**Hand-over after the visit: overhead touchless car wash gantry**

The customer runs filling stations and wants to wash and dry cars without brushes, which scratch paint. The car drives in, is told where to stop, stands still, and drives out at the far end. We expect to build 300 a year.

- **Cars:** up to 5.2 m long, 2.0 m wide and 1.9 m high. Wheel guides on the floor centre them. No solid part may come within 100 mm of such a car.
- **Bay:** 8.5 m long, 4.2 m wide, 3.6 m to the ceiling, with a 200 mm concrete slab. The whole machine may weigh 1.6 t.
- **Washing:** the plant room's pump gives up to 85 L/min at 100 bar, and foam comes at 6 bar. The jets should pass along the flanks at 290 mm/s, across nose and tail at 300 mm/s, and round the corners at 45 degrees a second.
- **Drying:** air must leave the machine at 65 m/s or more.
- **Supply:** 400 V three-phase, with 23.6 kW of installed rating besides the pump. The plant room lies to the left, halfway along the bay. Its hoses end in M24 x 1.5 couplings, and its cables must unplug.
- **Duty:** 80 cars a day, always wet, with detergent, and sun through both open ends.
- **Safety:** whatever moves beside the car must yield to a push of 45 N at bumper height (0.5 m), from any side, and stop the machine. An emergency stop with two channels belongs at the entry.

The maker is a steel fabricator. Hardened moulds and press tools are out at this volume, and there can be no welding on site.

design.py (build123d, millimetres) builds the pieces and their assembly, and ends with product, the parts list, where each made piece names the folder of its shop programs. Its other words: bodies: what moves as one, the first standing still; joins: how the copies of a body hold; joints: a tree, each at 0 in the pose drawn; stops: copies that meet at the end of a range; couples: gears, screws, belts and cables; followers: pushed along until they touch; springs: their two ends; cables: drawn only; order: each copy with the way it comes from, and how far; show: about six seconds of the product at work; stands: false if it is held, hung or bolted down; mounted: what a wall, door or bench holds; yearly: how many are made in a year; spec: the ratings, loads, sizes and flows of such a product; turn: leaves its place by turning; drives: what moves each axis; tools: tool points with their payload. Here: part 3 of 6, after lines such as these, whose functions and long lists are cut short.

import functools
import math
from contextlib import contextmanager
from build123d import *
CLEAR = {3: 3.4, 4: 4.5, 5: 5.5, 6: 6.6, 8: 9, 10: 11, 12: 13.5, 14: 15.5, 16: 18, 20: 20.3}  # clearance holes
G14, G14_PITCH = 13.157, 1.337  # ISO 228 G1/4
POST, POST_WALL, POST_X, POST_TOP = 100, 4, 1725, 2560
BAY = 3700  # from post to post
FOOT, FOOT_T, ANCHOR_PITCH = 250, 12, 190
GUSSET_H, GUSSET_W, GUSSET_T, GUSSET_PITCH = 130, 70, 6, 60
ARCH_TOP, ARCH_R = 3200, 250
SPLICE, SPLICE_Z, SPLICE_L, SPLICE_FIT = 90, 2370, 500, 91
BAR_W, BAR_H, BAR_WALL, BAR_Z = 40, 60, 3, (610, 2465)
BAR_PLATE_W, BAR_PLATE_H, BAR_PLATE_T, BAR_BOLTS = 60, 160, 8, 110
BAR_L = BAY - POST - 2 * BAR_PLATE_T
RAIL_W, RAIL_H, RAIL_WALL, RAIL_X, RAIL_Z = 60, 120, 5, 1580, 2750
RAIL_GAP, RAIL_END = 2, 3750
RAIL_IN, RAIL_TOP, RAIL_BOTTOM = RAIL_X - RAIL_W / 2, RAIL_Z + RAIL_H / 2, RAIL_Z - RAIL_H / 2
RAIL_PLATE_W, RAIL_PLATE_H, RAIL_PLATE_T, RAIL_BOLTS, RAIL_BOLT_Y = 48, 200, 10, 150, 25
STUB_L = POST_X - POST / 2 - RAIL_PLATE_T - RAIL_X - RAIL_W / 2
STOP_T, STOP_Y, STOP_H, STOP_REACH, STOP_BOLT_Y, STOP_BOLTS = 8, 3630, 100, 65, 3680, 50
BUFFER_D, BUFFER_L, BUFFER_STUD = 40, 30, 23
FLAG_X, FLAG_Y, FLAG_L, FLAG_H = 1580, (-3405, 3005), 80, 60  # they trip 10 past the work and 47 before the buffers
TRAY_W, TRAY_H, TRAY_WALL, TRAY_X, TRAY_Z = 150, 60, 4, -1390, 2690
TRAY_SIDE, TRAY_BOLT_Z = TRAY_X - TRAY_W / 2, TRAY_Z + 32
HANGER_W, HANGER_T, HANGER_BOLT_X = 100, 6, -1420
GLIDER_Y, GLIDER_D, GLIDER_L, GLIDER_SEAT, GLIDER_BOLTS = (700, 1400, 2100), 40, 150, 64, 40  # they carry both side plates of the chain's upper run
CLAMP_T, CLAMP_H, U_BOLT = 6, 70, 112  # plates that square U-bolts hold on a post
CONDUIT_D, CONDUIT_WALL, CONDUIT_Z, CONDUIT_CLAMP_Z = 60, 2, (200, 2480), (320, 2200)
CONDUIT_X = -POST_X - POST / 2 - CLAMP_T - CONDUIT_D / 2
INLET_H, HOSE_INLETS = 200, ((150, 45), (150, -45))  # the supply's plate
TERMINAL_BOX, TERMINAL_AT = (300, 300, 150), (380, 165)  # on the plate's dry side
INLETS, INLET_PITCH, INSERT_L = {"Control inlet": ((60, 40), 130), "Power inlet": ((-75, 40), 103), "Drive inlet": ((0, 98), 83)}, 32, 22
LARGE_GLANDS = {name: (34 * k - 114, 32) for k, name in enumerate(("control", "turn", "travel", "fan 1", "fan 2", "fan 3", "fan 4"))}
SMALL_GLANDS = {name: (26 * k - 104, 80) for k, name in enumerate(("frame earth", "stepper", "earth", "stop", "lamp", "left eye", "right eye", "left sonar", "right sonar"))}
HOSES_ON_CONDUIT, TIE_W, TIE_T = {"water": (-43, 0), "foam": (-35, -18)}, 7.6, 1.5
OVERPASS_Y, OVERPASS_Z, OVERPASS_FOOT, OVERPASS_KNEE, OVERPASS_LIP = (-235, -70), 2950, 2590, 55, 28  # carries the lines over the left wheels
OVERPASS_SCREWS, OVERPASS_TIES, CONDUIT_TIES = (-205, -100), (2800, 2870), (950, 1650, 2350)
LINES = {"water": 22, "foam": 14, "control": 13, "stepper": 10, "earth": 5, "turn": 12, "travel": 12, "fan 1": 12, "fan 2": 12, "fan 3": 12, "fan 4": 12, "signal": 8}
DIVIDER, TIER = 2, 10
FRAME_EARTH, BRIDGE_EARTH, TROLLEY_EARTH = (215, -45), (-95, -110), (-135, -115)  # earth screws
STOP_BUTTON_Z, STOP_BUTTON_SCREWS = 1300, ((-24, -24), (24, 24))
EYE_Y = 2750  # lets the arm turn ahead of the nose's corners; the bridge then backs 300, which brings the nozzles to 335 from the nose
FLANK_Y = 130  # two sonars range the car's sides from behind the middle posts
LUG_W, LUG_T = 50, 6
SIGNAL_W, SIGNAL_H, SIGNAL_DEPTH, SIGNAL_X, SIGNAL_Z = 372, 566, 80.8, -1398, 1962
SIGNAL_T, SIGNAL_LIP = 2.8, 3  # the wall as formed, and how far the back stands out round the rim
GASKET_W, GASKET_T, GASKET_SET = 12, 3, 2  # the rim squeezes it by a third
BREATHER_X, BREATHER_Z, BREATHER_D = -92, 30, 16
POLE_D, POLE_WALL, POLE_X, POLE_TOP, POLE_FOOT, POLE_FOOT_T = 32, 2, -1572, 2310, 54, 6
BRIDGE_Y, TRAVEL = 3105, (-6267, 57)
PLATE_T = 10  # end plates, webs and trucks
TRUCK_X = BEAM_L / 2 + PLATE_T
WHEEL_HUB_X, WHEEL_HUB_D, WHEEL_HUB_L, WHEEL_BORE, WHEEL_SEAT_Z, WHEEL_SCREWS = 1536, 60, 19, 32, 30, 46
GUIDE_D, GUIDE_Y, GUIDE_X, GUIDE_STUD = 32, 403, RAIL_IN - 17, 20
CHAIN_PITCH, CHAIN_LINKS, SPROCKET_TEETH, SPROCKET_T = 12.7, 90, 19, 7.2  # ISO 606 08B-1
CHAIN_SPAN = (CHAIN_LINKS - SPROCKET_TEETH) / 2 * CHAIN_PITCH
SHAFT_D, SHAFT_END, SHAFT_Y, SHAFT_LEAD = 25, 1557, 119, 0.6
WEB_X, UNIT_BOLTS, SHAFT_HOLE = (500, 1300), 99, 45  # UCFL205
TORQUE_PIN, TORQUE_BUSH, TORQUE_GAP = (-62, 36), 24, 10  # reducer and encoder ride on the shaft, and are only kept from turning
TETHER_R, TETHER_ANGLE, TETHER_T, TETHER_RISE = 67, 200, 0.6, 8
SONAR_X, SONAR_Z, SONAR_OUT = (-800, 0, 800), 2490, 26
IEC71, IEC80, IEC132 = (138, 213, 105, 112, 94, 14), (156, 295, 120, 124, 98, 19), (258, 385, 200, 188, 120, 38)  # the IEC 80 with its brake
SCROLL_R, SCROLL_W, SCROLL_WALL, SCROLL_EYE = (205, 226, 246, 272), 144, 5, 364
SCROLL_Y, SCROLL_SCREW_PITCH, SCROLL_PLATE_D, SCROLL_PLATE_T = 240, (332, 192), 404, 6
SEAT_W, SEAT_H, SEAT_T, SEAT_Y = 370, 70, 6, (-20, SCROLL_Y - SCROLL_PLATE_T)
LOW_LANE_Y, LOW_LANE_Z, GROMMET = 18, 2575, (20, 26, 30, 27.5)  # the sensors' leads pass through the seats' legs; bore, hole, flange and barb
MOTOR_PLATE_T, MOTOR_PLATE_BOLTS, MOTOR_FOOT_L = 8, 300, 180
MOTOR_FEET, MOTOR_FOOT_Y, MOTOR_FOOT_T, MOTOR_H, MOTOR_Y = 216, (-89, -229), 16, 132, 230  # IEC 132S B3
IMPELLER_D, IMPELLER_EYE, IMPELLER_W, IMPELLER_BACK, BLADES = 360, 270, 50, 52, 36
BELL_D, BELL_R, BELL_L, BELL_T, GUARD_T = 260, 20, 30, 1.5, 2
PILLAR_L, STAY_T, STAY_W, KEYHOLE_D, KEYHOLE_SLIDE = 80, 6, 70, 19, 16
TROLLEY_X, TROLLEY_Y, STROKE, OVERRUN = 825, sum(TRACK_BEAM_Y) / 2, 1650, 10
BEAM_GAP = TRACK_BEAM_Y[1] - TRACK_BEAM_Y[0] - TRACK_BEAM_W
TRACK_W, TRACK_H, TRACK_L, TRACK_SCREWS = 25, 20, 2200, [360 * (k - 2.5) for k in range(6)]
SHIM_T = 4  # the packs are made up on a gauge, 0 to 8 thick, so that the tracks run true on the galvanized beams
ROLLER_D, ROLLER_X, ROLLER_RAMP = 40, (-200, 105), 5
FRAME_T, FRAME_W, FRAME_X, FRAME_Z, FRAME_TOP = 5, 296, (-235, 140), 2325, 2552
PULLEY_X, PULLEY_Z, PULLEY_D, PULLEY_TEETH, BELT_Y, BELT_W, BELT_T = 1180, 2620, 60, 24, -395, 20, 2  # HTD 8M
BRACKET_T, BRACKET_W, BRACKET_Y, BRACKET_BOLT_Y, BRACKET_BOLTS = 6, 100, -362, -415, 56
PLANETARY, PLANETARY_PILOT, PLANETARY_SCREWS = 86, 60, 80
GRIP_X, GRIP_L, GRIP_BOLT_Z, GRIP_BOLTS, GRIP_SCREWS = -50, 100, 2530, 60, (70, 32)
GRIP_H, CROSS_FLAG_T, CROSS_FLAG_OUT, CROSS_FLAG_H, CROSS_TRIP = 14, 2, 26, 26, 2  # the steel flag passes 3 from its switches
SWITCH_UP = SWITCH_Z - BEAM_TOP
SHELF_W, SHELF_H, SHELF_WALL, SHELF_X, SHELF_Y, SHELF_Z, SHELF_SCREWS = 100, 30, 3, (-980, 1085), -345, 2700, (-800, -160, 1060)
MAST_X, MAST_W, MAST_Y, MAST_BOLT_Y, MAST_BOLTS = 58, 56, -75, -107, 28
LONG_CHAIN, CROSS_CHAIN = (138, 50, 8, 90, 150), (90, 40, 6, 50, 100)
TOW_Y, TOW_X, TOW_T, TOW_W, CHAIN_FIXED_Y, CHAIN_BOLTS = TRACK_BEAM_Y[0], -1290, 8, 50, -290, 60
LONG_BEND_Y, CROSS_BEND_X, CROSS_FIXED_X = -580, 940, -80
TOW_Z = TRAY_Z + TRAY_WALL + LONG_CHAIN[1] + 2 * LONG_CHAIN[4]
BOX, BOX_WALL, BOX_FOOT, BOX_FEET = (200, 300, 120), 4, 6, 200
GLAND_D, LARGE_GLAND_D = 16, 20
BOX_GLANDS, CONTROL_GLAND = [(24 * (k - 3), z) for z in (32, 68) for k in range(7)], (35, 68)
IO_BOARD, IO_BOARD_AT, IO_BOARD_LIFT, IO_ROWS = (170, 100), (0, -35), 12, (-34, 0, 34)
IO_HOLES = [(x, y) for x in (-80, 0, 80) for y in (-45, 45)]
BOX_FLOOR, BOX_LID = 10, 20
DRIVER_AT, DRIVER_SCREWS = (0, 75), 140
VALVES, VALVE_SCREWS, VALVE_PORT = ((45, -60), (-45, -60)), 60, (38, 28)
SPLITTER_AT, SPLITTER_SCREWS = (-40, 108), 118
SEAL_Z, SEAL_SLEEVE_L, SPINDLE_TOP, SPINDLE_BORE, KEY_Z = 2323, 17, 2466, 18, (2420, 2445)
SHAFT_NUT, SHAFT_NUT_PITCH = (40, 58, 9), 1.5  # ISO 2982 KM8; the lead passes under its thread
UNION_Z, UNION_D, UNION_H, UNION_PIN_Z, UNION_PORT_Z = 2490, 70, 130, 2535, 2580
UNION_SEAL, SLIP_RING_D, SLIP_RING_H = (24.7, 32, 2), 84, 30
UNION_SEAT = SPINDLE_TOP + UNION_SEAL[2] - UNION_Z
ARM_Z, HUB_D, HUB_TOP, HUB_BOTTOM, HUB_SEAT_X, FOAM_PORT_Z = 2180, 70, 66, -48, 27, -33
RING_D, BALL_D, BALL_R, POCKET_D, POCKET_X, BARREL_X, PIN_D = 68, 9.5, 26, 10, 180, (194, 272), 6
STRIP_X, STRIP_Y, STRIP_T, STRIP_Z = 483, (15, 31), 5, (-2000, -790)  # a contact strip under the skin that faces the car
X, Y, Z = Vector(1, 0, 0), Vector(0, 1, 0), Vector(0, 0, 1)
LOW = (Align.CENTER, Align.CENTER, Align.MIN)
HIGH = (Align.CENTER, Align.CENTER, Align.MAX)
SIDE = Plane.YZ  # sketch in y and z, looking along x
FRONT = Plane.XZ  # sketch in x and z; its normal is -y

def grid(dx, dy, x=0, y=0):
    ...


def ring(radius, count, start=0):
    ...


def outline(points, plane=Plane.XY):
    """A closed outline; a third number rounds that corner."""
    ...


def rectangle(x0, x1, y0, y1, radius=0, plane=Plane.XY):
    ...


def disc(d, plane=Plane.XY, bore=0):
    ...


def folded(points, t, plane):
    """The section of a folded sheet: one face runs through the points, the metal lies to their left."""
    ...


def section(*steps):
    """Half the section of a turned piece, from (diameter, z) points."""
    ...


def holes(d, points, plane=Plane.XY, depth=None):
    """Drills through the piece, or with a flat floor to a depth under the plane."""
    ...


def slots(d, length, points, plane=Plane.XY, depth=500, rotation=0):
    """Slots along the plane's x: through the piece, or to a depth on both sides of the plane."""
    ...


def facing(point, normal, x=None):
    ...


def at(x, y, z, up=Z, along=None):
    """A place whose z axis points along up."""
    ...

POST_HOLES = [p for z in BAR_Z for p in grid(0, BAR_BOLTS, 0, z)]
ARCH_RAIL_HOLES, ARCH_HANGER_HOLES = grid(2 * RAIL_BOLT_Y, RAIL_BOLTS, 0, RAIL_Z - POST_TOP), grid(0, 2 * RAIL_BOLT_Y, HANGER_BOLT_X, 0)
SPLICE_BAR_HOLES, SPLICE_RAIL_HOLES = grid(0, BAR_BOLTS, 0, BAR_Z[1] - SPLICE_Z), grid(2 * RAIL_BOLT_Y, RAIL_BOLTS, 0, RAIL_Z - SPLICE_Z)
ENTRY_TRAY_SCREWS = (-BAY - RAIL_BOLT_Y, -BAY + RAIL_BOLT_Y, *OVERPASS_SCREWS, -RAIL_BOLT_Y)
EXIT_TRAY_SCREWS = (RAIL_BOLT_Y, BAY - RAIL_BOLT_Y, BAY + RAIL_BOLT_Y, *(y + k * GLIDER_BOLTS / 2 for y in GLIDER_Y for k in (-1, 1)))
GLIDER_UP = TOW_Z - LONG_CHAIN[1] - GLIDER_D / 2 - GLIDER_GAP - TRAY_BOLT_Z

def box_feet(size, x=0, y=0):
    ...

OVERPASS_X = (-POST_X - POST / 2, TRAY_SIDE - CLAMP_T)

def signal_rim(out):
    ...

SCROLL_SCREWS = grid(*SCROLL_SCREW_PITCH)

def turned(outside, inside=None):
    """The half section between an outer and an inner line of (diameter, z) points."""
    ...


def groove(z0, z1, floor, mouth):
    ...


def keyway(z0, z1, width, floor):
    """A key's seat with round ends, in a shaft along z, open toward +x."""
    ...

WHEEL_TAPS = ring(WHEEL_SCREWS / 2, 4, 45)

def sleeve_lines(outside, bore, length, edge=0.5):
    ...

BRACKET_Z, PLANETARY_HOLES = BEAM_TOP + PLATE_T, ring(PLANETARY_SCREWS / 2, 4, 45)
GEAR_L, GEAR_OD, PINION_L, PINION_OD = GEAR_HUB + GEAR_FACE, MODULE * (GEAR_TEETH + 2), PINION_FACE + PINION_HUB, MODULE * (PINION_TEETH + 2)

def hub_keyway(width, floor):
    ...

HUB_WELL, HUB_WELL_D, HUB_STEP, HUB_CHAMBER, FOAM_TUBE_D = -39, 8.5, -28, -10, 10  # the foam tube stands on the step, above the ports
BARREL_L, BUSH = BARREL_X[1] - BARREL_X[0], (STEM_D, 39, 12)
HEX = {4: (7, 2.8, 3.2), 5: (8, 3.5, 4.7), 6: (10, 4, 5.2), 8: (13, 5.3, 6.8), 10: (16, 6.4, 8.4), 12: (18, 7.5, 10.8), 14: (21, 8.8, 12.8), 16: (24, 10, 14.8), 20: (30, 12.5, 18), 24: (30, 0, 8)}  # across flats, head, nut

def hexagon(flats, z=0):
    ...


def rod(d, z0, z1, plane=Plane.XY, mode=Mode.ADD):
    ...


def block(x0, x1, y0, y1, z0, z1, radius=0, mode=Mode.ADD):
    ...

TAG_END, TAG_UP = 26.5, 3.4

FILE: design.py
def make_earth_tag():
    with BuildPart() as tag:  # its wire leaves along +x
        rod(12, 0, 1)
        block(0, 15, -2.4, 2.4, 0, 1)
        rod(6.7, 13, TAG_END, facing((0, 0, TAG_UP), X))
        holes(6.4, [(0, 0)])
    return tag.part


def make_nut(d, height=None):
    with BuildPart() as nut:
        extrude(hexagon(HEX[d][0]), height or HEX[d][2])
        holes(d, [(0, 0)])
    return nut.part


def make_lock_nut_m20():
    with BuildPart() as nut:
        extrude(hexagon(HEX[20][0]), HEX[20][2])
        rod(28, 0, 24)  # nylon insert
        holes(20, [(0, 0)])
    return nut.part


def make_ring(bore, outside, width):
    """A bearing's ring, a bush, a washer or a seal."""
    with BuildPart() as part:
        extrude(disc(outside, bore=bore), width)
    return part.part


def make_bush():
    with BuildPart() as bush:
        revolve(turned(*sleeve_lines(BUSH[1], BUSH[0], BUSH[2], 0.8)))
    return bush.part


def make_torque_bush():
    with BuildPart() as bush:  # its rubber lies between two steel sleeves, and the bolt clamps the inner one
        revolve(section((10.3, -2), (16, -2), (16, 0), (TORQUE_BUSH, 0), (TORQUE_BUSH, PLATE_T), (32, PLATE_T), (32, PLATE_T + TORQUE_GAP), (10.3, PLATE_T + TORQUE_GAP)))
    return bush.part


def make_shim_pack():
    with BuildPart() as pack:
        block(-20, 20, -TRACK_H / 2, TRACK_H / 2, 0, SHIM_T)
        slots(CLEAR[8], TRACK_H, [(0, -TRACK_H / 2)], rotation=90)
    return pack.part


def make_signal_gasket():
    with BuildPart() as gasket:
        extrude(signal_rim(SIGNAL_LIP - 1) - signal_rim(SIGNAL_LIP - 1 - GASKET_W), GASKET_T)
    return gasket.part


def make_breather():
    with BuildPart() as breather:
        extrude(hexagon(19), 4)
        revolve(turned([(BREATHER_D, -10), (BREATHER_D, 4), (18, 4), (18, 9), (16, 10)]))
    return breather.part


def make_breather_nut():
    with BuildPart() as nut:
        extrude(hexagon(22), 5)
        holes(BREATHER_D, [(0, 0)])
    return nut.part


def cable_tie(bundle):
    with BuildPart() as tie:  # its head is left off
        extrude(offset(bundle, TIE_T, mode=Mode.PRIVATE) - bundle, TIE_W / 2, both=True)
    return tie.part


def make_conduit_tie():
    with BuildSketch() as bundle:
        Circle(CONDUIT_D / 2)
        for name, place in HOSES_ON_CONDUIT.items():
            with Locations(place):
                Circle(LINES[name] / 2)
        make_hull()
    return cable_tie(bundle.sketch)


def make_overpass_tie():
    (x, _), (y0, y1) = OVERPASS_X, OVERPASS_Y
    return cable_tie(outline([(x, y0), (x, y1), (x - 34, y1, 11), (x - 34, y1 - 24, 11), (x - 22, y0, 6)]))


def make_contact_strip():
    with BuildPart() as strip:
        block(-STRIP_T / 2, STRIP_T / 2, *STRIP_Y, *STRIP_Z, 1)
    return strip.part


def make_inner_ring(bore, outside, width):
    return make_ring(bore, bore + 0.3 * (outside - bore), width)


def make_outer_ring(bore, outside, width):
    race = outside - 0.25 * (outside - bore)
    with BuildPart() as outer:  # with its balls and seals, which stand back from the faces
        revolve(turned([(outside, 0), (outside, width)], [(race, 0), (race, 0.4), (bore + 0.3 * (outside - bore) + 0.1, 0.4), (bore + 0.3 * (outside - bore) + 0.1, width - 0.4), (race, width - 0.4), (race, width)]))
    return outer.part


def make_circlip(bore, outside, width):
    with BuildPart() as clip:
        extrude(disc(outside, bore=bore), width)
        block(0, outside, -0.06 * bore, 0.06 * bore, 0, width, mode=Mode.SUBTRACT)
    return clip.part


def make_o_ring(bore, cord):
    with BuildPart() as seal:
        Torus((bore + cord) / 2, cord / 2)
    return seal.part


def make_ball():
    with BuildPart() as ball:
        Sphere(BALL_D / 2)
    return ball.part


def make_dowel(d=PIN_D, length=18):
    with BuildPart() as pin:
        revolve(turned([(d - 1, 0), (d, 0.5), (d, length - 0.5), (d - 1, length)]))
    return pin.part


def make_key(width, height, length, screw=None):
    with BuildPart() as key:  # as it lies in a shaft along z, from its floor at x = 0
        extrude(keyway(0, length, width, 0), height)
        if screw:
            holes(CLEAR[3], [(0, screw)], SIDE)
    return key.part


def make_standoff(d, length):
    with BuildPart() as standoff:
        extrude(hexagon(round(1.7 * d, 1)), length)
        rod(d, -1.2 * d, 0)
        rod(d, length - 2 * d, length, mode=Mode.SUBTRACT)
    return standoff.part


def make_pole_cap():
    with BuildPart() as cap:
        rod(POLE_D, 0, 4)
        rod(POLE_D - 2 * POLE_WALL + 0.6, -12, 0)
    return cap.part


def make_conduit_bush():
    with BuildPart() as bush:
        revolve(section((CONDUIT_D - 0.6, -15), (CONDUIT_D + 4, -15), (CONDUIT_D + 4, 3), (CONDUIT_D - 2, 3), (CONDUIT_D - 2 * CONDUIT_WALL, 1), (CONDUIT_D - 2 * CONDUIT_WALL, 0), (CONDUIT_D - 0.6, 0)))
    return bush.part


def make_grommet():
    (bore, hole, flange, barb), half = GROMMET, SEAT_T / 2
    with BuildPart() as grommet:
        revolve(section((bore, -half - 3), (hole - 1, -half - 3), (barb, -half), (hole, -half), (hole, half), (flange, half), (flange, half + 2), (bore, half + 2)))
    return grommet.part


def make_anchor():
    with BuildPart() as anchor:
        rod(16, -FOOT_T, 30)  # what stands in the slab is left off
        rod(30, 0, 3)
        extrude(hexagon(HEX[16][0], 3), HEX[16][2])
    return anchor.part


def make_u_bolt():
    with BuildPart() as bolt:  # round a post that lies under z = 0
        with BuildLine(FRONT) as path:
            FilletPolyline((-U_BOLT / 2, 22), (-U_BOLT / 2, -POST - 5), (U_BOLT / 2, -POST - 5), (U_BOLT / 2, 22), radius=10)
        sweep(disc(10, Plane((-U_BOLT / 2, 0, 22))), path.line)
    return bolt.part


def make_buffer():
    with BuildPart() as buffer:
        revolve(turned([(8, -BUFFER_STUD), (8, 0), (BUFFER_D, 0), (BUFFER_D, BUFFER_L - 3), (BUFFER_D - 6, BUFFER_L)]))
    return buffer.part


def make_pillar():
    with BuildPart() as pillar:
        revolve(turned([(16, 0), (16, PILLAR_L - 2), (44, PILLAR_L - 2), (44, PILLAR_L)], [(8, 0), (8, 16), (0, 16), (0, PILLAR_L)]))
    return pillar.part


def make_gland(d):
    flats = round(1.2 * d)
    with BuildPart() as gland:
        extrude(hexagon(flats), 5)
        revolve(turned([(d, -7), (d, 5), (flats, 5), (flats, 17), (d - 2, 23)]))
        holes(d - 5.5, [(0, 0)])
    return gland.part


def make_sensor(d, reach, tail):
    """A threaded barrel with its lock nut, which seats on z = 0."""
    with BuildPart() as sensor:
        revolve(turned([(d, -reach), (d, tail - 8), (0.6 * d, tail - 6), (0.6 * d, tail)]))
        extrude(hexagon(round(1.2 * d + 2)), 4)
    return sensor.part


def make_sonar():
    with BuildPart() as sonar:  # it looks along +z
        revolve(turned([(14, -52), (14, -44), (30, -42), (30, 28), (26, 30)]))
        extrude(hexagon(36), 5)
    return sonar.part


def make_stop_station():
    with BuildPart() as station:
        block(-34, 34, -34, 34, 0, 52, 6)
        rod(19, 34, 54, facing((0, 0, 24), -Y))  # cable gland
        holes(CLEAR[4], STOP_BUTTON_SCREWS)
        holes(9, STOP_BUTTON_SCREWS, Plane.XY.offset(52), 46)
    return station.part


def make_stop_button():
    with BuildPart() as button:
        revolve(turned([(28, 0), (28, 16), (40, 18), (40, 26), (30, 31)]))
    return button.part


def make_inlet(name):
    half = INLETS[name][1] / 2
    with BuildPart() as inlet:  # a heavy-duty connector's bulkhead housing on its gasket, with its insert through the wall
        block(-half - 5, half + 5, -21.5, 21.5, 0, 5, 4)
        block(5 - half, half - 5, -21, 21, 5, 29, 6)
        block(12 - half, half - 12, -17, 17, -INSERT_L, 0, 4)
        block(14 - half, half - 14, -16, 16, 14, 29, 3, Mode.SUBTRACT)
        block(half - 22, half - 14, 8, 16, 14, 27)  # its key
        holes(CLEAR[4], grid(2 * half, INLET_PITCH))
    return inlet.part


def make_hose_inlet():
    with BuildPart() as inlet:  # bulkhead union M24 x 1.5
        rod(24, -32, 30)
        extrude(hexagon(30), 10)
        holes(13, [(0, 0)])
    return inlet.part


def make_nozzle(bore):
    with BuildPart() as nozzle:
        revolve(turned([(G14, -9), (G14, 6), (11, 11)]))
        extrude(hexagon(14), 6)
        rod(7, -9, 7, mode=Mode.SUBTRACT)
        holes(bore, [(0, 0)])
        block(-7, 7, -0.8, 0.8, 9, 11, mode=Mode.SUBTRACT)  # the slit that spreads the fan
    return nozzle.part


def make_push_fitting():
    with BuildPart() as fitting:
        revolve(turned([(G14, -8), (G14, 0), (14, 0), (14, 18)], [(6, -8), (6, 4), (8, 4), (8, 18)]))
        extrude(hexagon(16), 5)
        rod(6, -8, 6, mode=Mode.SUBTRACT)
    return fitting.part


def make_valve():
    with BuildPart() as valve:
        block(-38, 38, -15, 15, 0, 5, 4)
        block(-21, 21, -VALVE_PORT[0], VALVE_PORT[0], 0, 50, 4)
        rod(40, 50, 104)
        block(-14, 14, -42, -15, 66, 94, 3)  # its plug
        holes(13, [(0, VALVE_PORT[1])], FRONT)
        holes(CLEAR[6], grid(VALVE_SCREWS, 0))
    return valve.part


IO_STANDOFFS, DRIVER_HOLES = [(x + IO_BOARD_AT[0], y + IO_BOARD_AT[1]) for x, y in IO_HOLES], grid(DRIVER_SCREWS, 0, *DRIVER_AT)


def lid_screws(size):
    return grid(size[0] - 20, size[1] - 20)


def box_wall(size, way):
    """The outside of one of an enclosure's walls, with y up from its floor."""
    return facing(way * abs(way.dot(Vector(size))) / 2, way, Z.cross(way))


def enclosure(size):
    x, y, top = size[0] / 2, size[1] / 2, size[2] - BOX_LID
    with BuildPart() as box:  # its feet lie outside the seal
        block(-x, x, -y, y, 0, top, 8)
        for _, middle in grid(0, BOX_FEET):
            block(-x - 16, x + 16, middle - 10, middle + 10, 0, BOX_FOOT, 4)
        block(BOX_WALL - x, x - BOX_WALL, BOX_WALL - y, y - BOX_WALL, BOX_FLOOR, top, 4, Mode.SUBTRACT)
        with Locations(*lid_screws(size)):
            Cylinder(7, top, align=LOW)
        holes(4, lid_screws(size), Plane.XY.offset(top), 14)
        holes(CLEAR[4], box_feet(size))
    return box.part


def make_junction_box():
    with BuildPart() as box:
        add(enclosure(BOX))
        holes(3, IO_STANDOFFS, Plane.XY.offset(BOX_FLOOR), 7)
        holes(4, DRIVER_HOLES, Plane.XY.offset(BOX_FLOOR), 8)
        holes(GLAND_D, BOX_GLANDS, box_wall(BOX, -Y), BOX_WALL)
        holes(LARGE_GLAND_D, [CONTROL_GLAND], box_wall(BOX, -X), BOX_WALL)
    return box.part


INLET_SCREWS = [p for place, pitch in INLETS.values() for p in grid(pitch, INLET_PITCH, *place)]


def make_terminal_box():
    with BuildPart() as box:
        add(enclosure(TERMINAL_BOX))
        holes(GLAND_D, SMALL_GLANDS.values(), box_wall(TERMINAL_BOX, -Y), BOX_WALL)
        holes(LARGE_GLAND_D, LARGE_GLANDS.values(), box_wall(TERMINAL_BOX, -Y), BOX_WALL)
        holes(CLEAR[4], INLET_SCREWS, box_wall(TERMINAL_BOX, X), BOX_WALL)
        for (u, v), pitch in INLETS.values():
            extrude(rectangle(u + 11 - pitch / 2, u - 11 + pitch / 2, v - 17.5, v + 17.5, 3, box_wall(TERMINAL_BOX, X)), -BOX_WALL, mode=Mode.SUBTRACT)
    return box.part


def make_lid(size):
    x, y = size[0] / 2, size[1] / 2
    with BuildPart() as lid:
        block(-x, x, -y, y, 0, BOX_LID, 8)
        block(BOX_WALL - x, x - BOX_WALL, BOX_WALL - y, y - BOX_WALL, 0, BOX_LID - BOX_WALL, 4, Mode.SUBTRACT)
        with Locations(*lid_screws(size)):
            Cylinder(7, BOX_LID, align=LOW)
        holes(CLEAR[4], lid_screws(size))
        holes(8, lid_screws(size), Plane.XY.offset(BOX_LID), BOX_LID - 6)
    return lid.part


def make_stepper_driver():
    with BuildPart() as driver:
        block(-75, 75, -18, 18, 0, 6)
        block(-63, 63, -40, 50, 0, 52)
        for x in range(-56, 57, 16):
            block(x - 4, x + 4, 22, 50, 8, 52, mode=Mode.SUBTRACT)  # cooling fins
        block(-55, 55, -50, -40, 14, 30)  # terminals
        holes(CLEAR[4], grid(DRIVER_SCREWS, 0))
    return driver.part


SPLITTER_PORTS = [(x, 0) for x in range(-45, 46, 18)]


def make_splitter():
    with BuildPart() as splitter:
        block(-65, 65, -15, 15, 0, 6, 4)
        block(-54, 54, -15, 15, 6, 20, 3)
        with Locations(*[(x, y, 20) for x, y in SPLITTER_PORTS]):
            Cylinder(7, 10, align=LOW)
        holes(CLEAR[4], grid(SPLITTER_SCREWS, 0))
    return splitter.part

def lanes(size, lines):
    """Each lane of a drag chain with its middle and its width; all have the same share of play, a fifth or more."""
    sizes = [max(LINES[name] for name in lane) for lane in lines]
    room, edge = (size[0] - 2 * size[2] - DIVIDER * (len(lines) - 1)) / sum(sizes), size[2] - size[0] / 2
    for lane, d in zip(lines, sizes):
        yield lane, edge + room * d / 2, room * d
        edge += room * d + DIVIDER


def make_chain_bend(size, lines):
    """The links of a drag chain that stand in its bend, whose centre lies over the origin, and the first that lie before it."""
    width, height, side, link, radius = size
    bar, count, lying = 0.1 * height, round(math.pi * radius / link), math.ceil((radius + height / 2) / link)
    with BuildPart() as bend:
        with BuildSketch(FRONT.offset(-width / 2)):
            with Locations((0, radius + height / 2)):
                Circle(radius + height / 2)
                Circle(radius - height / 2, mode=Mode.SUBTRACT)
                Rectangle(2 * radius, 4 * radius, align=(Align.MIN, Align.CENTER), mode=Mode.SUBTRACT)
                with PolarLocations(radius, count - 1, 90 + 180 / count, 180 - 180 / count):
                    Circle(0.2 * height, mode=Mode.SUBTRACT)  # pivots
            Rectangle(lying * link, height, align=(Align.MIN, Align.MIN))
            with Locations(*[(k * link, height / 2) for k in range(lying)]):
                Circle(0.2 * height, mode=Mode.SUBTRACT)
        extrude(amount=side)
        mirror(about=FRONT)
        with BuildSketch(FRONT):
            with Locations((0, radius + height / 2)), PolarLocations(radius, count, 90 + 90 / count, 180), GridLocations(height - bar - 2, 1, 2, 1):
                Rectangle(bar, 0.3 * link)  # cross bars
            with Locations((lying * link / 2, height / 2)), GridLocations(link, height - bar, lying, 2):
                Rectangle(0.3 * link, bar)
        extrude(amount=width / 2 - side, both=True)
        for k, (lane, middle, room) in enumerate(lanes(size, lines)):  # a divider before each lane but the first, and a shelf between two tiers
            for start, length, tall in [(middle - room / 2 - DIVIDER, DIVIDER, height - bar)] * (k > 0) + [(middle - room / 2, room, DIVIDER)] * (len(lane) > 1):
                with BuildSketch(FRONT.offset(start)):
                    with Locations((0, radius + height / 2)), PolarLocations(radius, count, 90 + 90 / count, 180):
                        Rectangle(tall - 2 * (tall > DIVIDER), 0.3 * link)
                    with Locations((lying * link / 2, height / 2)), GridLocations(link, 1, lying, 1):
                        Rectangle(0.3 * link, tall)
                extrude(amount=length)
    return bend.part


def make_chain_end(size, screw, pitch):
    """A drag chain's end link, bolted down over the origin."""
    width, height, side, link, _ = size
    with BuildPart() as end:
        block(20 - link, 20, -width / 2, width / 2, 0, height)
        block(-link, 21, side - width / 2, width / 2 - side, screw - 2, 0.9 * height, mode=Mode.SUBTRACT)
        block(-link / 3, 21, side - width / 2, width / 2 - side, height / 2, height, mode=Mode.SUBTRACT)
        with Locations(*[(x, y, screw - 2) for x, y in grid(0, pitch)]):
            CounterSinkHole(CLEAR[screw] / 2, 1.125 * screw, counter_sink_angle=90)
        holes(0.4 * height, [(20 - link + height / 2, height / 2)], FRONT)
    return end.part


SPROCKET_R = CHAIN_PITCH / 2 / math.sin(math.pi / SPROCKET_TEETH)


def make_roller_chain():
    run, wrap, pins = CHAIN_SPAN / CHAIN_PITCH, SPROCKET_TEETH / 2, []
    for s in range(CHAIN_LINKS // 2):  # one run and one sprocket; the other half is this one turned round
        pins.append(Vector(s * CHAIN_PITCH, SPROCKET_R) if s < run else Vector(CHAIN_SPAN, 0) + Vector(0, SPROCKET_R).rotate(Axis.Z, (run - s) * 180 / wrap))
    pins += [Vector(CHAIN_SPAN, 0) - p for p in pins]
    with BuildPart() as chain:
        with BuildSketch(Plane.XY.offset(3.9)):
            with Locations((CHAIN_SPAN / 2, 0)):
                SlotCenterToCenter(CHAIN_SPAN, 2 * SPROCKET_R + 11.8)
                SlotCenterToCenter(CHAIN_SPAN, 2 * SPROCKET_R - 11.8, mode=Mode.SUBTRACT)
        extrude(amount=3.4)  # link plates
        mirror(about=Plane.XY)
        with Locations(*pins):
            Cylinder(8.5 / 2, 16)
    return chain.part


def sprocket_outline():
    with BuildSketch(Plane.XY.offset(-SPROCKET_T / 2)) as wheel:
        Circle(SPROCKET_R + 2.6)
        with PolarLocations(SPROCKET_R, SPROCKET_TEETH):
            Circle(4.35, mode=Mode.SUBTRACT)
            Polygon((-1.8, -3.9), (4, -6.4), (4, 6.4), (-1.8, 3.9), align=None, mode=Mode.SUBTRACT)
    return wheel.sketch


SPROCKET_HUB, SPROCKET_SCREW_Z = 28 - SPROCKET_T / 2, 15


def make_shaft_sprocket():
    with BuildPart() as sprocket:
        extrude(sprocket_outline(), SPROCKET_T)
        rod(56, 0, SPROCKET_HUB)
        holes(SHAFT_D, [(0, 0)])
        extrude(hub_keyway(8, 15.8), 30, both=True, mode=Mode.SUBTRACT)
        holes(6, [(0, SPROCKET_SCREW_Z)], SIDE.offset(28), 14)
    return sprocket.part


def make_wheel_sprocket():
    with BuildPart() as sprocket:
        extrude(sprocket_outline(), SPROCKET_T)
        holes(WHEEL_BORE, [(0, 0)])
        holes(CLEAR[6], WHEEL_TAPS)
    return sprocket.part


def make_flange_unit():
    with BuildPart() as unit:
        extrude(outline([(-76, 0, 14), (0, -39, 33), (76, 0, 14), (0, 39, 33)]), 14)
        with Locations(*grid(UNIT_BOLTS, 0)):
            Cylinder(15, 14, align=LOW)
        rod(66, 0, 27)
        holes(34.1, [(0, 0)])
        holes(16, grid(UNIT_BOLTS, 0))
    return unit.part


def make_shaft_collar(outside, length, grub, way):
    """A bearing's or an encoder's inner ring, with the hole for its grub screw."""
    with BuildPart() as collar:
        revolve(turned(*sleeve_lines(outside, SHAFT_D, length, 1)))
        rod(6, 0, outside, facing((0, 0, grub), way), Mode.SUBTRACT)
    return collar.part


def make_guide_stud():
    with BuildPart() as stud:
        extrude(hexagon(17), 16)
        revolve(turned([(10, -GUIDE_STUD), (10, 16), (12, 16), (12, 38.2), (18, 38.2), (18, 41)]))
    return stud.part


def make_track_stud():
    with BuildPart() as stud:
        revolve(turned([(12, -19), (12, 0), (20, 0), (20, 2.8), (16, 2.8), (16, 29.2), (20, 29.2), (20, 31.5)]))
        extrude(hexagon(6, -19), 5, mode=Mode.SUBTRACT)  # the key holds it from inside the frame
    return stud.part


def make_track_roller():
    flank = (BEAM_GAP - FRAME_W) / 2 - SHIM_T - TRACK_W - 1  # 1 mm of room for what the shims leave
    with BuildPart() as roller:
        revolve(turned([(48, 3), (48, flank), (ROLLER_D, flank), (ROLLER_D, 29)], [(16.1, 3), (16.1, 29)]))
    return roller.part


def make_pulley(bore, hub):
    """HTD 8M, flanged; the belt's middle lies on z = 0."""
    with BuildPart() as wheel:
        with BuildSketch():
            Circle(PULLEY_D / 2)
            with PolarLocations(PULLEY_D / 2 - 1, PULLEY_TEETH):
                Circle(2.6, mode=Mode.SUBTRACT)
        extrude(amount=BELT_W / 2 + 1.5, both=True)
        for side in (-1, 1):
            rod(PULLEY_D + 6, side * (BELT_W / 2 + 1.5), side * (BELT_W / 2 + 3))
        if hub:
            rod(38, 0, BELT_W / 2 + 3 + hub)
            extrude(hub_keyway(5, 10.3), 30, both=True, mode=Mode.SUBTRACT)
            holes(6, [(0, PULLEY_SCREW_Z)], SIDE.offset(19), 10)
        holes(bore, [(0, 0)])
    return wheel.part


PULLEY_SCREW_Z, PULLEY_OUT = 18, BRACKET_Y - BELT_Y


def make_idler_stud():
    with BuildPart() as stud:
        seat = PULLEY_OUT - BRACKET_T
        revolve(turned([(24, -16), (24, -13.2), (17, -13.2), (17, 13.2), (24, 13.2), (24, seat), (12, seat), (12, seat + 20)]))
    return stud.part


def make_belt():
    with BuildPart() as belt:  # its teeth are left off
        with BuildSketch():
            SlotCenterToCenter(2 * PULLEY_X, PULLEY_D + 2 * BELT_T)
            SlotCenterToCenter(2 * PULLEY_X, PULLEY_D, mode=Mode.SUBTRACT)
        extrude(amount=BELT_W / 2, both=True)
    return belt.part


def make_belt_clamp():
    with BuildPart() as clamp:
        block(-GRIP_L / 2, GRIP_L / 2, -22.5, 22.5, 0, GRIP_H)
        block(-GRIP_L / 2, GRIP_L / 2, -BELT_W / 2 - 0.3, BELT_W / 2 + 0.3, 0, BELT_T, mode=Mode.SUBTRACT)
        holes(CLEAR[6], grid(*GRIP_SCREWS))
    return clamp.part


def make_motor(size):
    """A finned three-phase motor behind z = 0, with its terminal box toward +y."""
    fins, length, flange, box_top, box, shaft = size
    cowl = 0.3 * length
    with BuildPart() as motor:
        rod(flange, -12, 0)
        rod(0.84 * fins, cowl - length, -12)
        with Locations((0, 0, -20)), PolarLocations(0.44 * fins, 20, 9):
            Box(0.11 * fins, 0.025 * fins, length - cowl - 20, align=HIGH)
        revolve(turned([(0.85 * fins, -length), (fins, 0.08 * fins - length), (fins, cowl - length)]))
        for radius in (0.36, 0.26, 0.16):
            revolve(groove(-length, 4 - length, 2 * fins * (radius - 0.05), 2 * fins * radius), mode=Mode.SUBTRACT)  # air grille
        block(-box / 2, box / 2, 0.3 * fins, box_top - 8, -24 - box, -24, 4)
        block(-box / 2 - 2, box / 2 + 2, box_top - 8, box_top, -26 - box, -22)
        rod(20, -40 - box, -24 - box, Plane((0, box_top - 24, 0)))  # cable gland
        revolve(turned(rotor_line(size, 0.2)), mode=Mode.SUBTRACT)
    return motor.part


def rotor_line(size, gap=0):
    fins, length, shaft = size[0], size[1], size[5]
    return [(d + gap, z) for d, z in ((shaft, -0.9 * length - gap), (shaft, -0.65 * length - gap), (0.5 * fins, -0.65 * length - gap), (0.5 * fins, -0.2 * length + gap), (shaft, -0.2 * length + gap), (shaft, 0))]


def motor_gland(size):
    return (0, size[3] - 24, -40 - size[4])


def make_fan_motor():
    with BuildPart() as motor:
        add(make_motor(IEC132))
        for x in (-1, 1):
            extrude(outline([(x * 60, -MOTOR_H), (x * 131, -MOTOR_H), (x * 131, MOTOR_FOOT_T - MOTOR_H), (x * 88, MOTOR_FOOT_T - MOTOR_H), (x * 80, -70), (x * 60, -80)], Plane.XY.offset(MOTOR_FOOT_Y[1] - 20)), MOTOR_FOOT_L)
        holes(12, [p for z in MOTOR_FOOT_Y for p in grid(MOTOR_FEET, 0, 0, z)], FRONT.offset(MOTOR_H), MOTOR_FOOT_T)
    return motor.part


def make_fan_rotor():
    with BuildPart() as rotor:
        revolve(turned(rotor_line(IEC132)))
        revolve(turned([(46, 0.2), (46, 2), (38, 2), (38, 80)]))
        rod(38, 0, 1)
        block(15, 22, -5, 5, 6, 76)  # key
        rod(12, 52, 80, mode=Mode.SUBTRACT)
    return rotor.part


IMPELLER_HUB = 81


def make_impeller(hand):
    """It turns anticlockwise about z, or with hand -1 clockwise."""
    front, lip = IMPELLER_BACK + 3 + IMPELLER_W, SCROLL_Y - MOTOR_Y + SCROLL_W + BELL_T - BELL_L + 2.5  # its lip laps the inlet ring, so that little air leaks back
    radii = (IMPELLER_EYE / 2 + 1, (IMPELLER_EYE + IMPELLER_D) / 4, IMPELLER_D / 2 - 1)
    face, back = ([ring(radius, 1, hand * (lead + turn))[0] for radius, lead in zip(radii, (0, -1, 5))] for turn in (0, -0.8))
    with BuildPart() as impeller:
        rod(70, 2, IMPELLER_HUB)
        rod(IMPELLER_D, IMPELLER_BACK, IMPELLER_BACK + 3)
        with BuildSketch(Plane.XY.offset(IMPELLER_BACK + 3)):
            with BuildLine(mode=Mode.PRIVATE) as blade:
                for points in (face, back):
                    ThreePointArc(*points)
                for k in (0, -1):
                    Line(face[k], back[k])
            with PolarLocations(0, BLADES):
                add(Face(blade.wire()))
        extrude(amount=IMPELLER_W, dir=Z)
        revolve(section((IMPELLER_EYE, front), (IMPELLER_D, front), (IMPELLER_D, front + 2), (IMPELLER_EYE + 4, front + 2), (IMPELLER_EYE + 4, lip), (IMPELLER_EYE, lip)))
        holes(38, [(0, 0)])
        extrude(hub_keyway(10, 22.3), IMPELLER_HUB, mode=Mode.SUBTRACT)
    return impeller.part


def make_inlet_ring():
    throat, rim, end = BELL_D / 2, SCROLL_PLATE_D / 2, BELL_T - BELL_L
    with BuildPart() as bell:
        revolve(outline([(rim, BELL_T), (throat, BELL_T, BELL_R), (throat, end), (throat + BELL_T, end), (throat + BELL_T, 0, BELL_R - BELL_T), (rim, 0)], FRONT))
        holes(CLEAR[5], SCROLL_SCREWS)
    return bell.part


def worm_axis(reducer):
    """The frame of a worm reducer's motor: its z runs from the motor into the worm, its y along the output."""
    return Plane((reducer[3], reducer[0], reducer[1] / 2), x_dir=-Y, z_dir=-X)


def make_reducer_case(reducer):
    centres, width, half, flange, circle, screw, bore = reducer
    with BuildPart() as case:  # the output lies along z, the side that is bolted down on z = 0
        block(-half, half, -half, centres + 0.55 * half, 3, width - 3, 8)
        rod(circle + 14, 0, width)
        rod(1.3 * centres, 0, flange - half, worm_axis(reducer))
        rod(2.2 * centres + 14, 0, 8, worm_axis(reducer))
        rod(1.5 * centres + 2, width / 2 - 14, width / 2 + 14, mode=Mode.SUBTRACT)
        rod(0.5 * centres + 1, 0, flange + half - 10, worm_axis(reducer), Mode.SUBTRACT)
        holes(bore + 15.1, [(0, 0)])
        holes(screw, ring(circle / 2, 4, 45), facing((0, 0, 0), -Z), 14)
    return case.part


def make_worm(reducer, motor):
    with BuildPart() as worm:  # with the motor's rotor; the thread is left off
        revolve(turned(rotor_line(motor)))
        rod(motor[5], 0, 2)
        rod(0.5 * reducer[0] - 0.6, 2, reducer[3] + reducer[2] - 12)
    return worm.part


def make_worm_wheel(reducer, stub=0):
    centres, width, half, flange, circle, screw, bore = reducer
    with BuildPart() as wheel:
        rod(bore + 15, 0, width)
        rod(1.5 * centres, width / 2 - 13.8, width / 2 + 13.8)
        if stub:  # plug-in output shaft with its key
            rod(bore + 6, PINION_L - stub, 0)
            rod(bore, -stub, 0)
            block(6, 11.5, -3, 3, 2 - stub, PINION_L - 2 - stub)
        else:
            revolve(turned(sleeve_lines(0, bore, width, 1)[1]), mode=Mode.SUBTRACT)
            extrude(hub_keyway(8, 15.8), width, mode=Mode.SUBTRACT)
    return wheel.part


def make_encoder():
    with BuildPart() as encoder:
        extrude(disc(76, bore=36.1), 46)
        rod(14, 30, 50, facing((0, 0, 24), Y))
    return encoder.part


def make_encoder_tether():
    with BuildPart() as tether:  # a leaf on the encoder's back, stiff only against turning; it reaches along +x
        extrude(disc(66, bore=40), -TETHER_T)
        extrude(folded([(25, -TETHER_T), (40, -TETHER_T), (52, -TETHER_RISE), (TETHER_R + 9, -TETHER_RISE)], TETHER_T, FRONT), 10, both=True)
        holes(CLEAR[6], [(TETHER_R, 0)])
    return tether.part


PLANETARY_L, STEPPER_L, STEPPER_BRAKE_L = 85, 118, 40


def make_planetary_case():
    with BuildPart() as case:
        block(*(k * PLANETARY / 2 for k in (-1, 1, -1, 1)), -PLANETARY_L, -PLANETARY_L + 22, 8)
        rod(PLANETARY + 6, -PLANETARY_L + 22, 0)
        rod(PLANETARY_PILOT, 0, 3)
        rod(66, -58, -24, mode=Mode.SUBTRACT)
        holes(20.1, [(0, 0)])
        holes(6, PLANETARY_HOLES, Plane.XY, 12)
    return case.part


def make_planet_carrier():
    with BuildPart() as carrier:
        revolve(turned([(64, -57), (64, -25), (20, -25), (20, PULLEY_OUT - 23), (16, PULLEY_OUT - 23), (16, PULLEY_OUT + 12)], [(15, -57), (15, -34), (0, -34), (0, PULLEY_OUT + 12)]))
        block(5, 10, -2.5, 2.5, PULLEY_OUT - 22, PULLEY_OUT + 10)  # key
    return carrier.part


def make_stepper():
    with BuildPart() as stepper:
        block(*(k * PLANETARY / 2 for k in (-1, 1, -1, 1)), -STEPPER_L, 0, 10)
        rod(76, -STEPPER_L - STEPPER_BRAKE_L, -STEPPER_L)  # spring brake
        rod(60, -STEPPER_L - STEPPER_BRAKE_L - 24, -STEPPER_L - STEPPER_BRAKE_L)  # encoder
        rod(52.2, -96.1, -13.9, mode=Mode.SUBTRACT)
        rod(14.1, -110.1, 0, mode=Mode.SUBTRACT)
    return stepper.part


def make_stepper_rotor():
    with BuildPart() as rotor:  # with the sun wheel
        revolve(turned([(14, -110), (14, -96), (52, -96), (52, -14), (14, -14), (14, PLANETARY_L - 35)]))
    return rotor.part


def make_union_body():
    port = UNION_PORT_Z - UNION_Z
    with BuildPart() as body:  # bearings, carbide faces and brushes are left undrawn
        revolve(turned([(UNION_D, 0), (UNION_D, UNION_H - 6), (UNION_D - 12, UNION_H)], [(30.1, 0), (30.1, port - 9), (44, port - 9), (44, port + 9), (30.1, port + 9), (30.1, UNION_H - 13.9), (8, UNION_H - 13.9), (8, UNION_H)]))
        extrude(disc(SLIP_RING_D, bore=UNION_D - 2), SLIP_RING_H)
        rod(10, UNION_D / 2, SLIP_RING_D / 2 + 8, facing((0, 0, SLIP_RING_H / 2), Y))  # its lead's gland
        rod(27, UNION_D / 2 - 4, UNION_D / 2 + 16, facing((0, 0, port), -X))
        rod(8, UNION_D / 2 - 2, MAST_X + 10, facing((0, 0, UNION_PIN_Z - UNION_Z), X))  # torque pin
        rod(14, 20, UNION_D, facing((0, 0, port), -X), Mode.SUBTRACT)
        rod(3, 18, UNION_D, facing((0, 0, 50), Y), Mode.SUBTRACT)  # weep hole
    return body.part


def make_union_rotor():
    seat, port = UNION_SEAT, UNION_PORT_Z - UNION_Z
    with BuildPart() as rotor:  # a cone leads the foam tube into its siphon seal
        revolve(turned([(24, seat - 17), (24, seat), (30, seat), (30, UNION_H - 14)]))
        extrude(hexagon(32, seat), -seat - 1)
        revolve(turned([(SPINDLE_BORE, seat - 17), (SPINDLE_BORE, port + 8), (FOAM_TUBE_D + 0.1, port + 15)]), mode=Mode.SUBTRACT)
        holes(FOAM_TUBE_D + 0.1, [(0, 0)])
        holes(12, [(0, port)], FRONT)
    return rotor.part


def make_shaft_nut():
    bore, outside, width = SHAFT_NUT
    with BuildPart() as nut:
        extrude(disc(outside, bore=bore), width)
        with PolarLocations(outside / 2, 4):
            Box(5, 6, 2 * width, mode=Mode.SUBTRACT)
    return nut.part


# ---------------------------------------------------------------- layout: each copy's place, body and joins, in the order of assembly

PLACES, BODIES, JOINS, JOINTS, COUPLES, STOPS, ORDER, GROUPS = {}, {"frame": []}, [], [], [], [], [], []
FRAMES, STEPS = [(Location(), "frame")], [ORDER]
SIDES, HERE, OVER = (-1, 1), Location(), Rot(180, 0, 0)
HAND, END = {-1: "left", 1: "right"}, {-1: "front", 1: "rear"}
BRIDGE = Pos(0, BRIDGE_Y, 0)
TROLLEY = BRIDGE * Pos(TROLLEY_X, TROLLEY_Y, 0)
ARM = TROLLEY * Pos(0, 0, ARM_Z)


def point(place, x=0, y=0, z=0):
    return [round(v, 3) + 0 for v in (place * Pos(x, y, z)).position]


def heading(place, way=Z):
    return [round(v, 6) + 0 for v in (place * Pos(way)).position - place.position]


def up(z):
    return Pos(0, 0, z)


def pattern(points, z=0, place=HERE, turn=HERE):
    return [place * Pos(x, y, z) * turn for x, y in points]


@contextmanager
def within(place=HERE, body=None):
    """Places count from this one, and the copies move with this body."""
    FRAMES.append((FRAMES[-1][0] * place, body or FRAMES[-1][1]))
    yield
    FRAMES.pop()


@contextmanager
def aside(name, way, travel, then=()):
    """What is built on the bench first, and then brought in as one."""
    GROUPS.append(name)
    group = f"{name} {GROUPS.count(name)}"
    STEPS.append([])
    yield
    steps = STEPS.pop()
    STEPS[-1] += [{"group": group, "steps": steps}, {"put": [f"@{group}"], **way_in(heading(FRAMES[-1][0], way), travel, then)}]


def lay(name, place=HERE, body=None):
    PLACES.setdefault(name, []).append(FRAMES[-1][0] * place)
    BODIES.setdefault(body or FRAMES[-1][1], []).append(copy := f"{name}-{len(PLACES[name])}")
    return copy


def way_in(way, travel, then=()):
    """From the place outward: along way, and then by further moves that count in the present frame."""
    if then:
        return {"path": [[round(v * travel, 3) for v in way], *(heading(FRAMES[-1][0], move) for move in then)]}
    return {"from": list(way), "travel": travel} if travel else {}


def join(kind, copies, others):
    JOINS.extend([copy, other, kind] for copy in copies for other in others)


def put(name, places=HERE, travel=0, way=Z, body=None, then=(), in_place=None, **joins):
    """Fits copies of a piece, each from the side that way names in its own frame."""
    steps = {}
    for place in places if isinstance(places, list) else [places]:
        steps.setdefault(tuple(heading(FRAMES[-1][0] * place, way)), []).append(lay(name, place, body))
    for side, copies in steps.items():
        STEPS[-1].append({"put": copies, **({"in_place": in_place} if in_place else way_in(side, travel, then))})
    copies = [copy for batch in steps.values() for copy in batch]
    for kind, others in joins.items():
        join(kind, copies, others)
    return copies


def put_unit(parts, travel, way=Z, then=()):
    """Fits a bought unit, whose parts are (name, place, body), in one step."""
    copies = [lay(*part) for part in parts]
    STEPS[-1].append({"put": copies, **way_in(heading(FRAMES[-1][0], way), travel, then)})
    return copies


def screws(kind, d, length, places, grip=None, body=None, then=(), nuts_then=()):
    """Screws with their heads on the places; over a grip they get nuts."""
    copies = put(f"{kind} M{d}x{length}", places, length + 1, body=body, then=then)
    if grip:
        put(f"Nut M{d}", [place * up(-grip) * OVER for place in places], length - grip + 1, body=body, then=nuts_then)
    return copies


def joint(name, moves=None, place=HERE, kind="hinge", on=None, **more):
    """A joint about or along the place's z axis."""
    place = FRAMES[-1][0] * place
    JOINTS.append({"name": name, "type": kind, "on": on or FRAMES[-1][1], "moves": moves or name, "at": point(place), "axis": heading(place), **more})


def couple(follows, drive, between=None, **more):
    COUPLES.append({"follows": follows, "drive": drive, **({"between": between} if between else {}), **more})


def bearing(size, place, inner, outer, travel, seat):
    rings = put_unit([(f"Bearing {size} inner ring", place, inner), (f"Bearing {size} outer ring", place, outer)], travel)
    join("press", rings[1:], seat)
    return rings[:1]


def lay_posts():
    for y in (-BAY, 0, BAY):
        for side in SIDES:
            with within(Pos(side * POST_X, y, 0)):
                with aside("post", Z, 100):
                    foot = put("Foot")
                    post = put("Post", up(FOOT_T), 50, weld=foot)
                    with aside("splice", Z, POST_TOP - SPLICE_Z + 10), within(up(SPLICE_Z)):
                        put("Splice tube", pattern(SPLICE_RAIL_HOLES, 0, SIDE.location), POST, weld=put("Splice"))
                    put("Post tube", pattern(POST_HOLES, 0, FRONT.location), POST + 5, weld=post)  # the upper two pin the splice
                    put("Gusset", [Rot(0, 0, a) * at(POST / 2, (k * GUSSET_PITCH + GUSSET_T) / 2, FOOT_T, -Y) for a in range(0, 360, 90) for k in SIDES], 50, Y, weld=foot + post)
                put("Anchor", pattern(grid(ANCHOR_PITCH, ANCHOR_PITCH), FOOT_T), 20)
    for side in SIDES:
        for z in BAR_Z:
            for end in SIDES:
                with aside("side bar", side * X, POST), within(at(side * POST_X, end * BAY / 2, z, Z, Y)):
                    bar = put("Side bar")
                    put("Bar plate", [at(k * BAR_L / 2, 0, 0, k * X) for k in SIDES], 20, weld=bar)
                    if z == BAR_Z[0] and end > 0:
                        put("Switch lug", at(EYE_Y - BAY / 2, -side * LUG_T / 2, -BAR_H / 2, side * Y, side * X), 20, Y, weld=bar)
                        put("Sonar lug", at(FLANK_Y - BAY / 2, -side * LUG_T / 2, -BAR_H / 2, side * Y, side * X), 20, Y, weld=bar)
            for y, way, plates in ((-BAY, 1, 1), (0, -1, 2), (BAY, -1, 1)):
                seat = at(side * POST_X, y + way * (POST / 2 + BAR_PLATE_T), z, way * Y)
                screws("Bolt", 12, 110 + 10 * plates, pattern(grid(0, BAR_BOLTS), 0, seat), POST + plates * BAR_PLATE_T)
        put("Photo eye", at(side * (POST_X + LUG_T / 2), EYE_Y, BAR_Z[0] - BAR_H / 2 - SWITCH_UP, side * X), 45)
        put("Sonar", at(side * (POST_X - LUG_T / 2), FLANK_Y, BAR_Z[0] - BAR_H / 2 - SONAR_OUT, -side * X), 100)
    for y in (-BAY, 0, BAY):
        with aside("arch", Z, SPLICE_Z + SPLICE_L - POST_TOP + 10), within(Pos(0, y, 0)):
            put("Post tube", pattern(ARCH_HANGER_HOLES, ARCH_TOP - POST / 2), POST + 5, weld=put("Arch", up(POST_TOP)))


def lay_rails():
    for side in SIDES:
        for end in SIDES:
            seats = [at(side * (RAIL_X + RAIL_W / 2), end * (y + RAIL_BOLT_Y), RAIL_Z, side * X) for y in (0, BAY)]
            with aside("rail", -side * X, 100):
                rail = put("Rail", at(side * RAIL_X, end * RAIL_GAP / 2, RAIL_Z, Z, end * Y))
                put("Rail tube", [at(side * RAIL_X, end * STOP_BOLT_Y, RAIL_Z + k * STOP_BOLTS / 2, X) for k in SIDES], RAIL_W + 5, weld=rail)
                for seat in seats:
                    put("Rail plate", seat * up(STUB_L), 20, weld=put("Rail stub", seat, 20, weld=rail))
                if side > 0:
                    put("Flag", at(FLAG_X, FLAG_Y[end > 0], RAIL_BOTTOM, X), 20, -Y, weld=rail)
            grip = RAIL_PLATE_T + POST
            screws("Bolt", 12, 130, [p for seat in seats for p in pattern(grid(0, RAIL_BOLTS), STUB_L + grip, seat)], grip)


def lay_stops_and_tray():
    for end in SIDES:
        for side in SIDES:
            with within(at(side * RAIL_IN, end * STOP_Y, RAIL_Z, side * end * Z, side * X)):
                with aside("rail stop", -X, 50):
                    put("Rail stop")
                    buffer = lay_buffer(at(TRUCK_X + PLATE_T / 2 - RAIL_IN, 0, 0, -Y), STOP_T)
                screws("Bolt", 12, 80, [at(-STOP_T, STOP_BOLT_Y - STOP_Y, k * STOP_BOLTS / 2, -X) for k in SIDES], STOP_T + RAIL_W, nuts_then=[-120 * Y])
        STOPS.append({"joint": "travel", "at": TRAVEL[end > 0], "between": ["Truck-2", *buffer]})
    for y in (-BAY, 0, BAY):
        put("Tray hanger", Pos(TRAY_SIDE, y, ARCH_TOP - POST), 50, -Z)
        screws("Bolt", 12, 120, pattern(grid(0, 2 * RAIL_BOLT_Y, HANGER_BOLT_X, y), ARCH_TOP), POST + HANGER_T)
    put("Entry tray", at(TRAY_X, -RAIL_END, TRAY_Z, Z, Y), 100, -Y)
    put("Exit tray", at(TRAY_X, RAIL_GAP / 2, TRAY_Z, Z, Y), RAIL_END, X)
    overpass = put("Overpass", HERE, 200, -Y)
    clamp_to_post([up(OVERPASS_FOOT - CONDUIT_CLAMP_Z[0]) * INLET])
    put("Overpass tie", [up(z) for z in OVERPASS_TIES], in_place="tied", tie=overpass)
    put("Glider stay", [at(TRAY_SIDE, y, TRAY_BOLT_Z, -X, -Y) for y in GLIDER_Y], 20)
    screws("Countersunk screw", 6, 20, [at(TRAY_SIDE + TRAY_WALL, y, TRAY_BOLT_Z, X) for y in ENTRY_TRAY_SCREWS + EXIT_TRAY_SCREWS], TRAY_WALL + HANGER_T, then=[60 * Z])
    for y in GLIDER_Y:
        with within(at(TRAY_SIDE, y, TRAY_BOLT_Z + GLIDER_UP, X)):
            put("Glider", HERE, 20)
            put("Washer M8", up(GLIDER_SEAT), GLIDER_L)
            put("Cap screw M8x80", up(GLIDER_SEAT + 1.6), GLIDER_L + 20)
            put("Nut M8", up(-HANGER_T) * OVER, 10)
    lay_drag_chain("Long", LONG_PLACE, LONG_CHAIN, LONG_RUNS, "travel", "bridge", TRAVEL)
    screws("Countersunk screw", 8, 20, pattern(grid(0, CHAIN_BOLTS, LONG_RUNS[0]), 6, LONG_PLACE), 6 + TRAY_WALL, then=[40 * Z])
    screws("Countersunk screw", 8, 25, pattern(grid(CHAIN_BOLTS, 0, TRAY_X, TOW_Y), TOW_Z - 6, BRIDGE, OVER), 6 + TOW_T, "bridge", [-40 * Z])


LONG_PLACE, LONG_RUNS = at(TRAY_X, LONG_BEND_Y, TRAY_Z + TRAY_WALL, Z, Y), (CHAIN_FIXED_Y - LONG_BEND_Y, BRIDGE_Y + TOW_Y - LONG_BEND_Y)
CROSS_PLACE, CROSS_RUNS = at(CROSS_BEND_X, SHELF_Y, SHELF_Z + SHELF_WALL, Z, -X), (CROSS_BEND_X - CROSS_FIXED_X, CROSS_BEND_X - TROLLEY_X - MAST_X)


def lay_drag_chain(name, place, size, runs, axis, towed, reach):
    """The bend rolls along at half the speed of the axis. The straight runs change their length, so only their hoses are drawn"""
    bend = f"{name.lower()} chain bend"
    put(f"{name} chain end", place * Pos(runs[0], 0, 0), 70)
    put(f"{name} chain end", place * Pos(runs[1], 0, size[1] + 2 * size[4]) * OVER, 70, body=towed)
    put(f"{name} chain bend", place, 70, body=bend)
    joint(bend, place=Pos(place.position) * at(0, 0, 0, Y if axis == "travel" else X), kind="slide", range=[end / 2 for end in reach], lifts_off=True)
    couple(bend, axis, ratio=0.5, cable=True)  # it is pushed and pulled by its own upper run


def lay_buffer(place, plate):
    buffer = put("Buffer", place, BUFFER_STUD + 1)
    put("Nut M8", place * up(-plate) * OVER, BUFFER_STUD - plate + 1)
    return buffer


def lay_earth(place, grip=None):
    """A screw that holds nothing but its earth wire."""
    put("Earth tag", place, 10)
    screws("Button screw", 6, 12 if grip else 8, [place * up(1)], grip)


def clamp_to_post(places):
    put("U-bolt", places, POST + 30, -Z)
    put("Nut M10", [p for place in places for p in pattern(grid(U_BOLT, 0), CLAMP_T, place)], 20)


INLET = at(-POST_X - POST / 2, 0, CONDUIT_CLAMP_Z[0], -X, -Y)
FRAME_TAG, TERMINALS = Pos(*FRAME_EARTH, CLAMP_T), Pos(*TERMINAL_AT, CLAMP_T)
STATION = at(-POST_X, -BAY - POST / 2, STOP_BUTTON_Z, -Y)
SIGNAL = at(SIGNAL_X, BAY + POST / 2, SIGNAL_Z, -Y)


def fit_box(name, size):
    put(f"{name} box", HERE, 20)
    screws("Cap screw", 4, 12, pattern(box_feet(size), BOX_FOOT))


def fit_lid(name, size):
    put(f"{name} lid", up(size[2] - BOX_LID), 20)
    put("Cap screw M4x16", pattern(lid_screws(size), size[2] - BOX_LID + 6), 35)


def lay_conduit():
    clamps = [INLET, up(CONDUIT_CLAMP_Z[1] - CONDUIT_CLAMP_Z[0]) * INLET]
    with aside("conduit", -X, 100):
        conduit = put("Conduit", Pos(CONDUIT_X, 0, CONDUIT_Z[0]))
        put("Inlet plate", clamps[0], 20, -Z, weld=conduit)
        put("Post clamp", clamps[1], 20, -Z, weld=conduit)
        put("Conduit bush", [Pos(CONDUIT_X, 0, CONDUIT_Z[1]), Pos(CONDUIT_X, 0, CONDUIT_Z[0]) * OVER], 20, press=conduit)
    clamp_to_post(clamps)
    put("Conduit tie", [Pos(CONDUIT_X, 0, z) for z in CONDUIT_TIES], in_place="tied", tie=conduit)
    with within(INLET):
        put("Hose inlet", pattern(HOSE_INLETS, CLAMP_T), 40)
        put("Bulkhead nut", pattern(HOSE_INLETS, turn=OVER), 35)
        lay_earth(FRAME_TAG)
        with within(TERMINALS):
            fit_box("Terminal", TERMINAL_BOX)
            with within(box_wall(TERMINAL_BOX, X).location):
                for name, (place, _) in INLETS.items():
                    put(name, Pos(place), 30)
                screws("Cap screw", 4, 16, pattern(INLET_SCREWS, 5), 5 + BOX_WALL)
            for name, glands in (("Large cable gland", LARGE_GLANDS), ("Cable gland", SMALL_GLANDS)):
                put(name, pattern(glands.values(), 0, box_wall(TERMINAL_BOX, -Y).location), 12)
            fit_lid("Terminal", TERMINAL_BOX)
    with within(STATION):
        with aside("stop station", Z, 50):
            put("Post clamp")
            put_unit([("Stop station", up(CLAMP_T)), ("Stop button", up(CLAMP_T + 52))], 20)
            put("Cap screw M4x10", pattern(STOP_BUTTON_SCREWS, CLAMP_T + 6), 60)
        clamp_to_post([HERE])
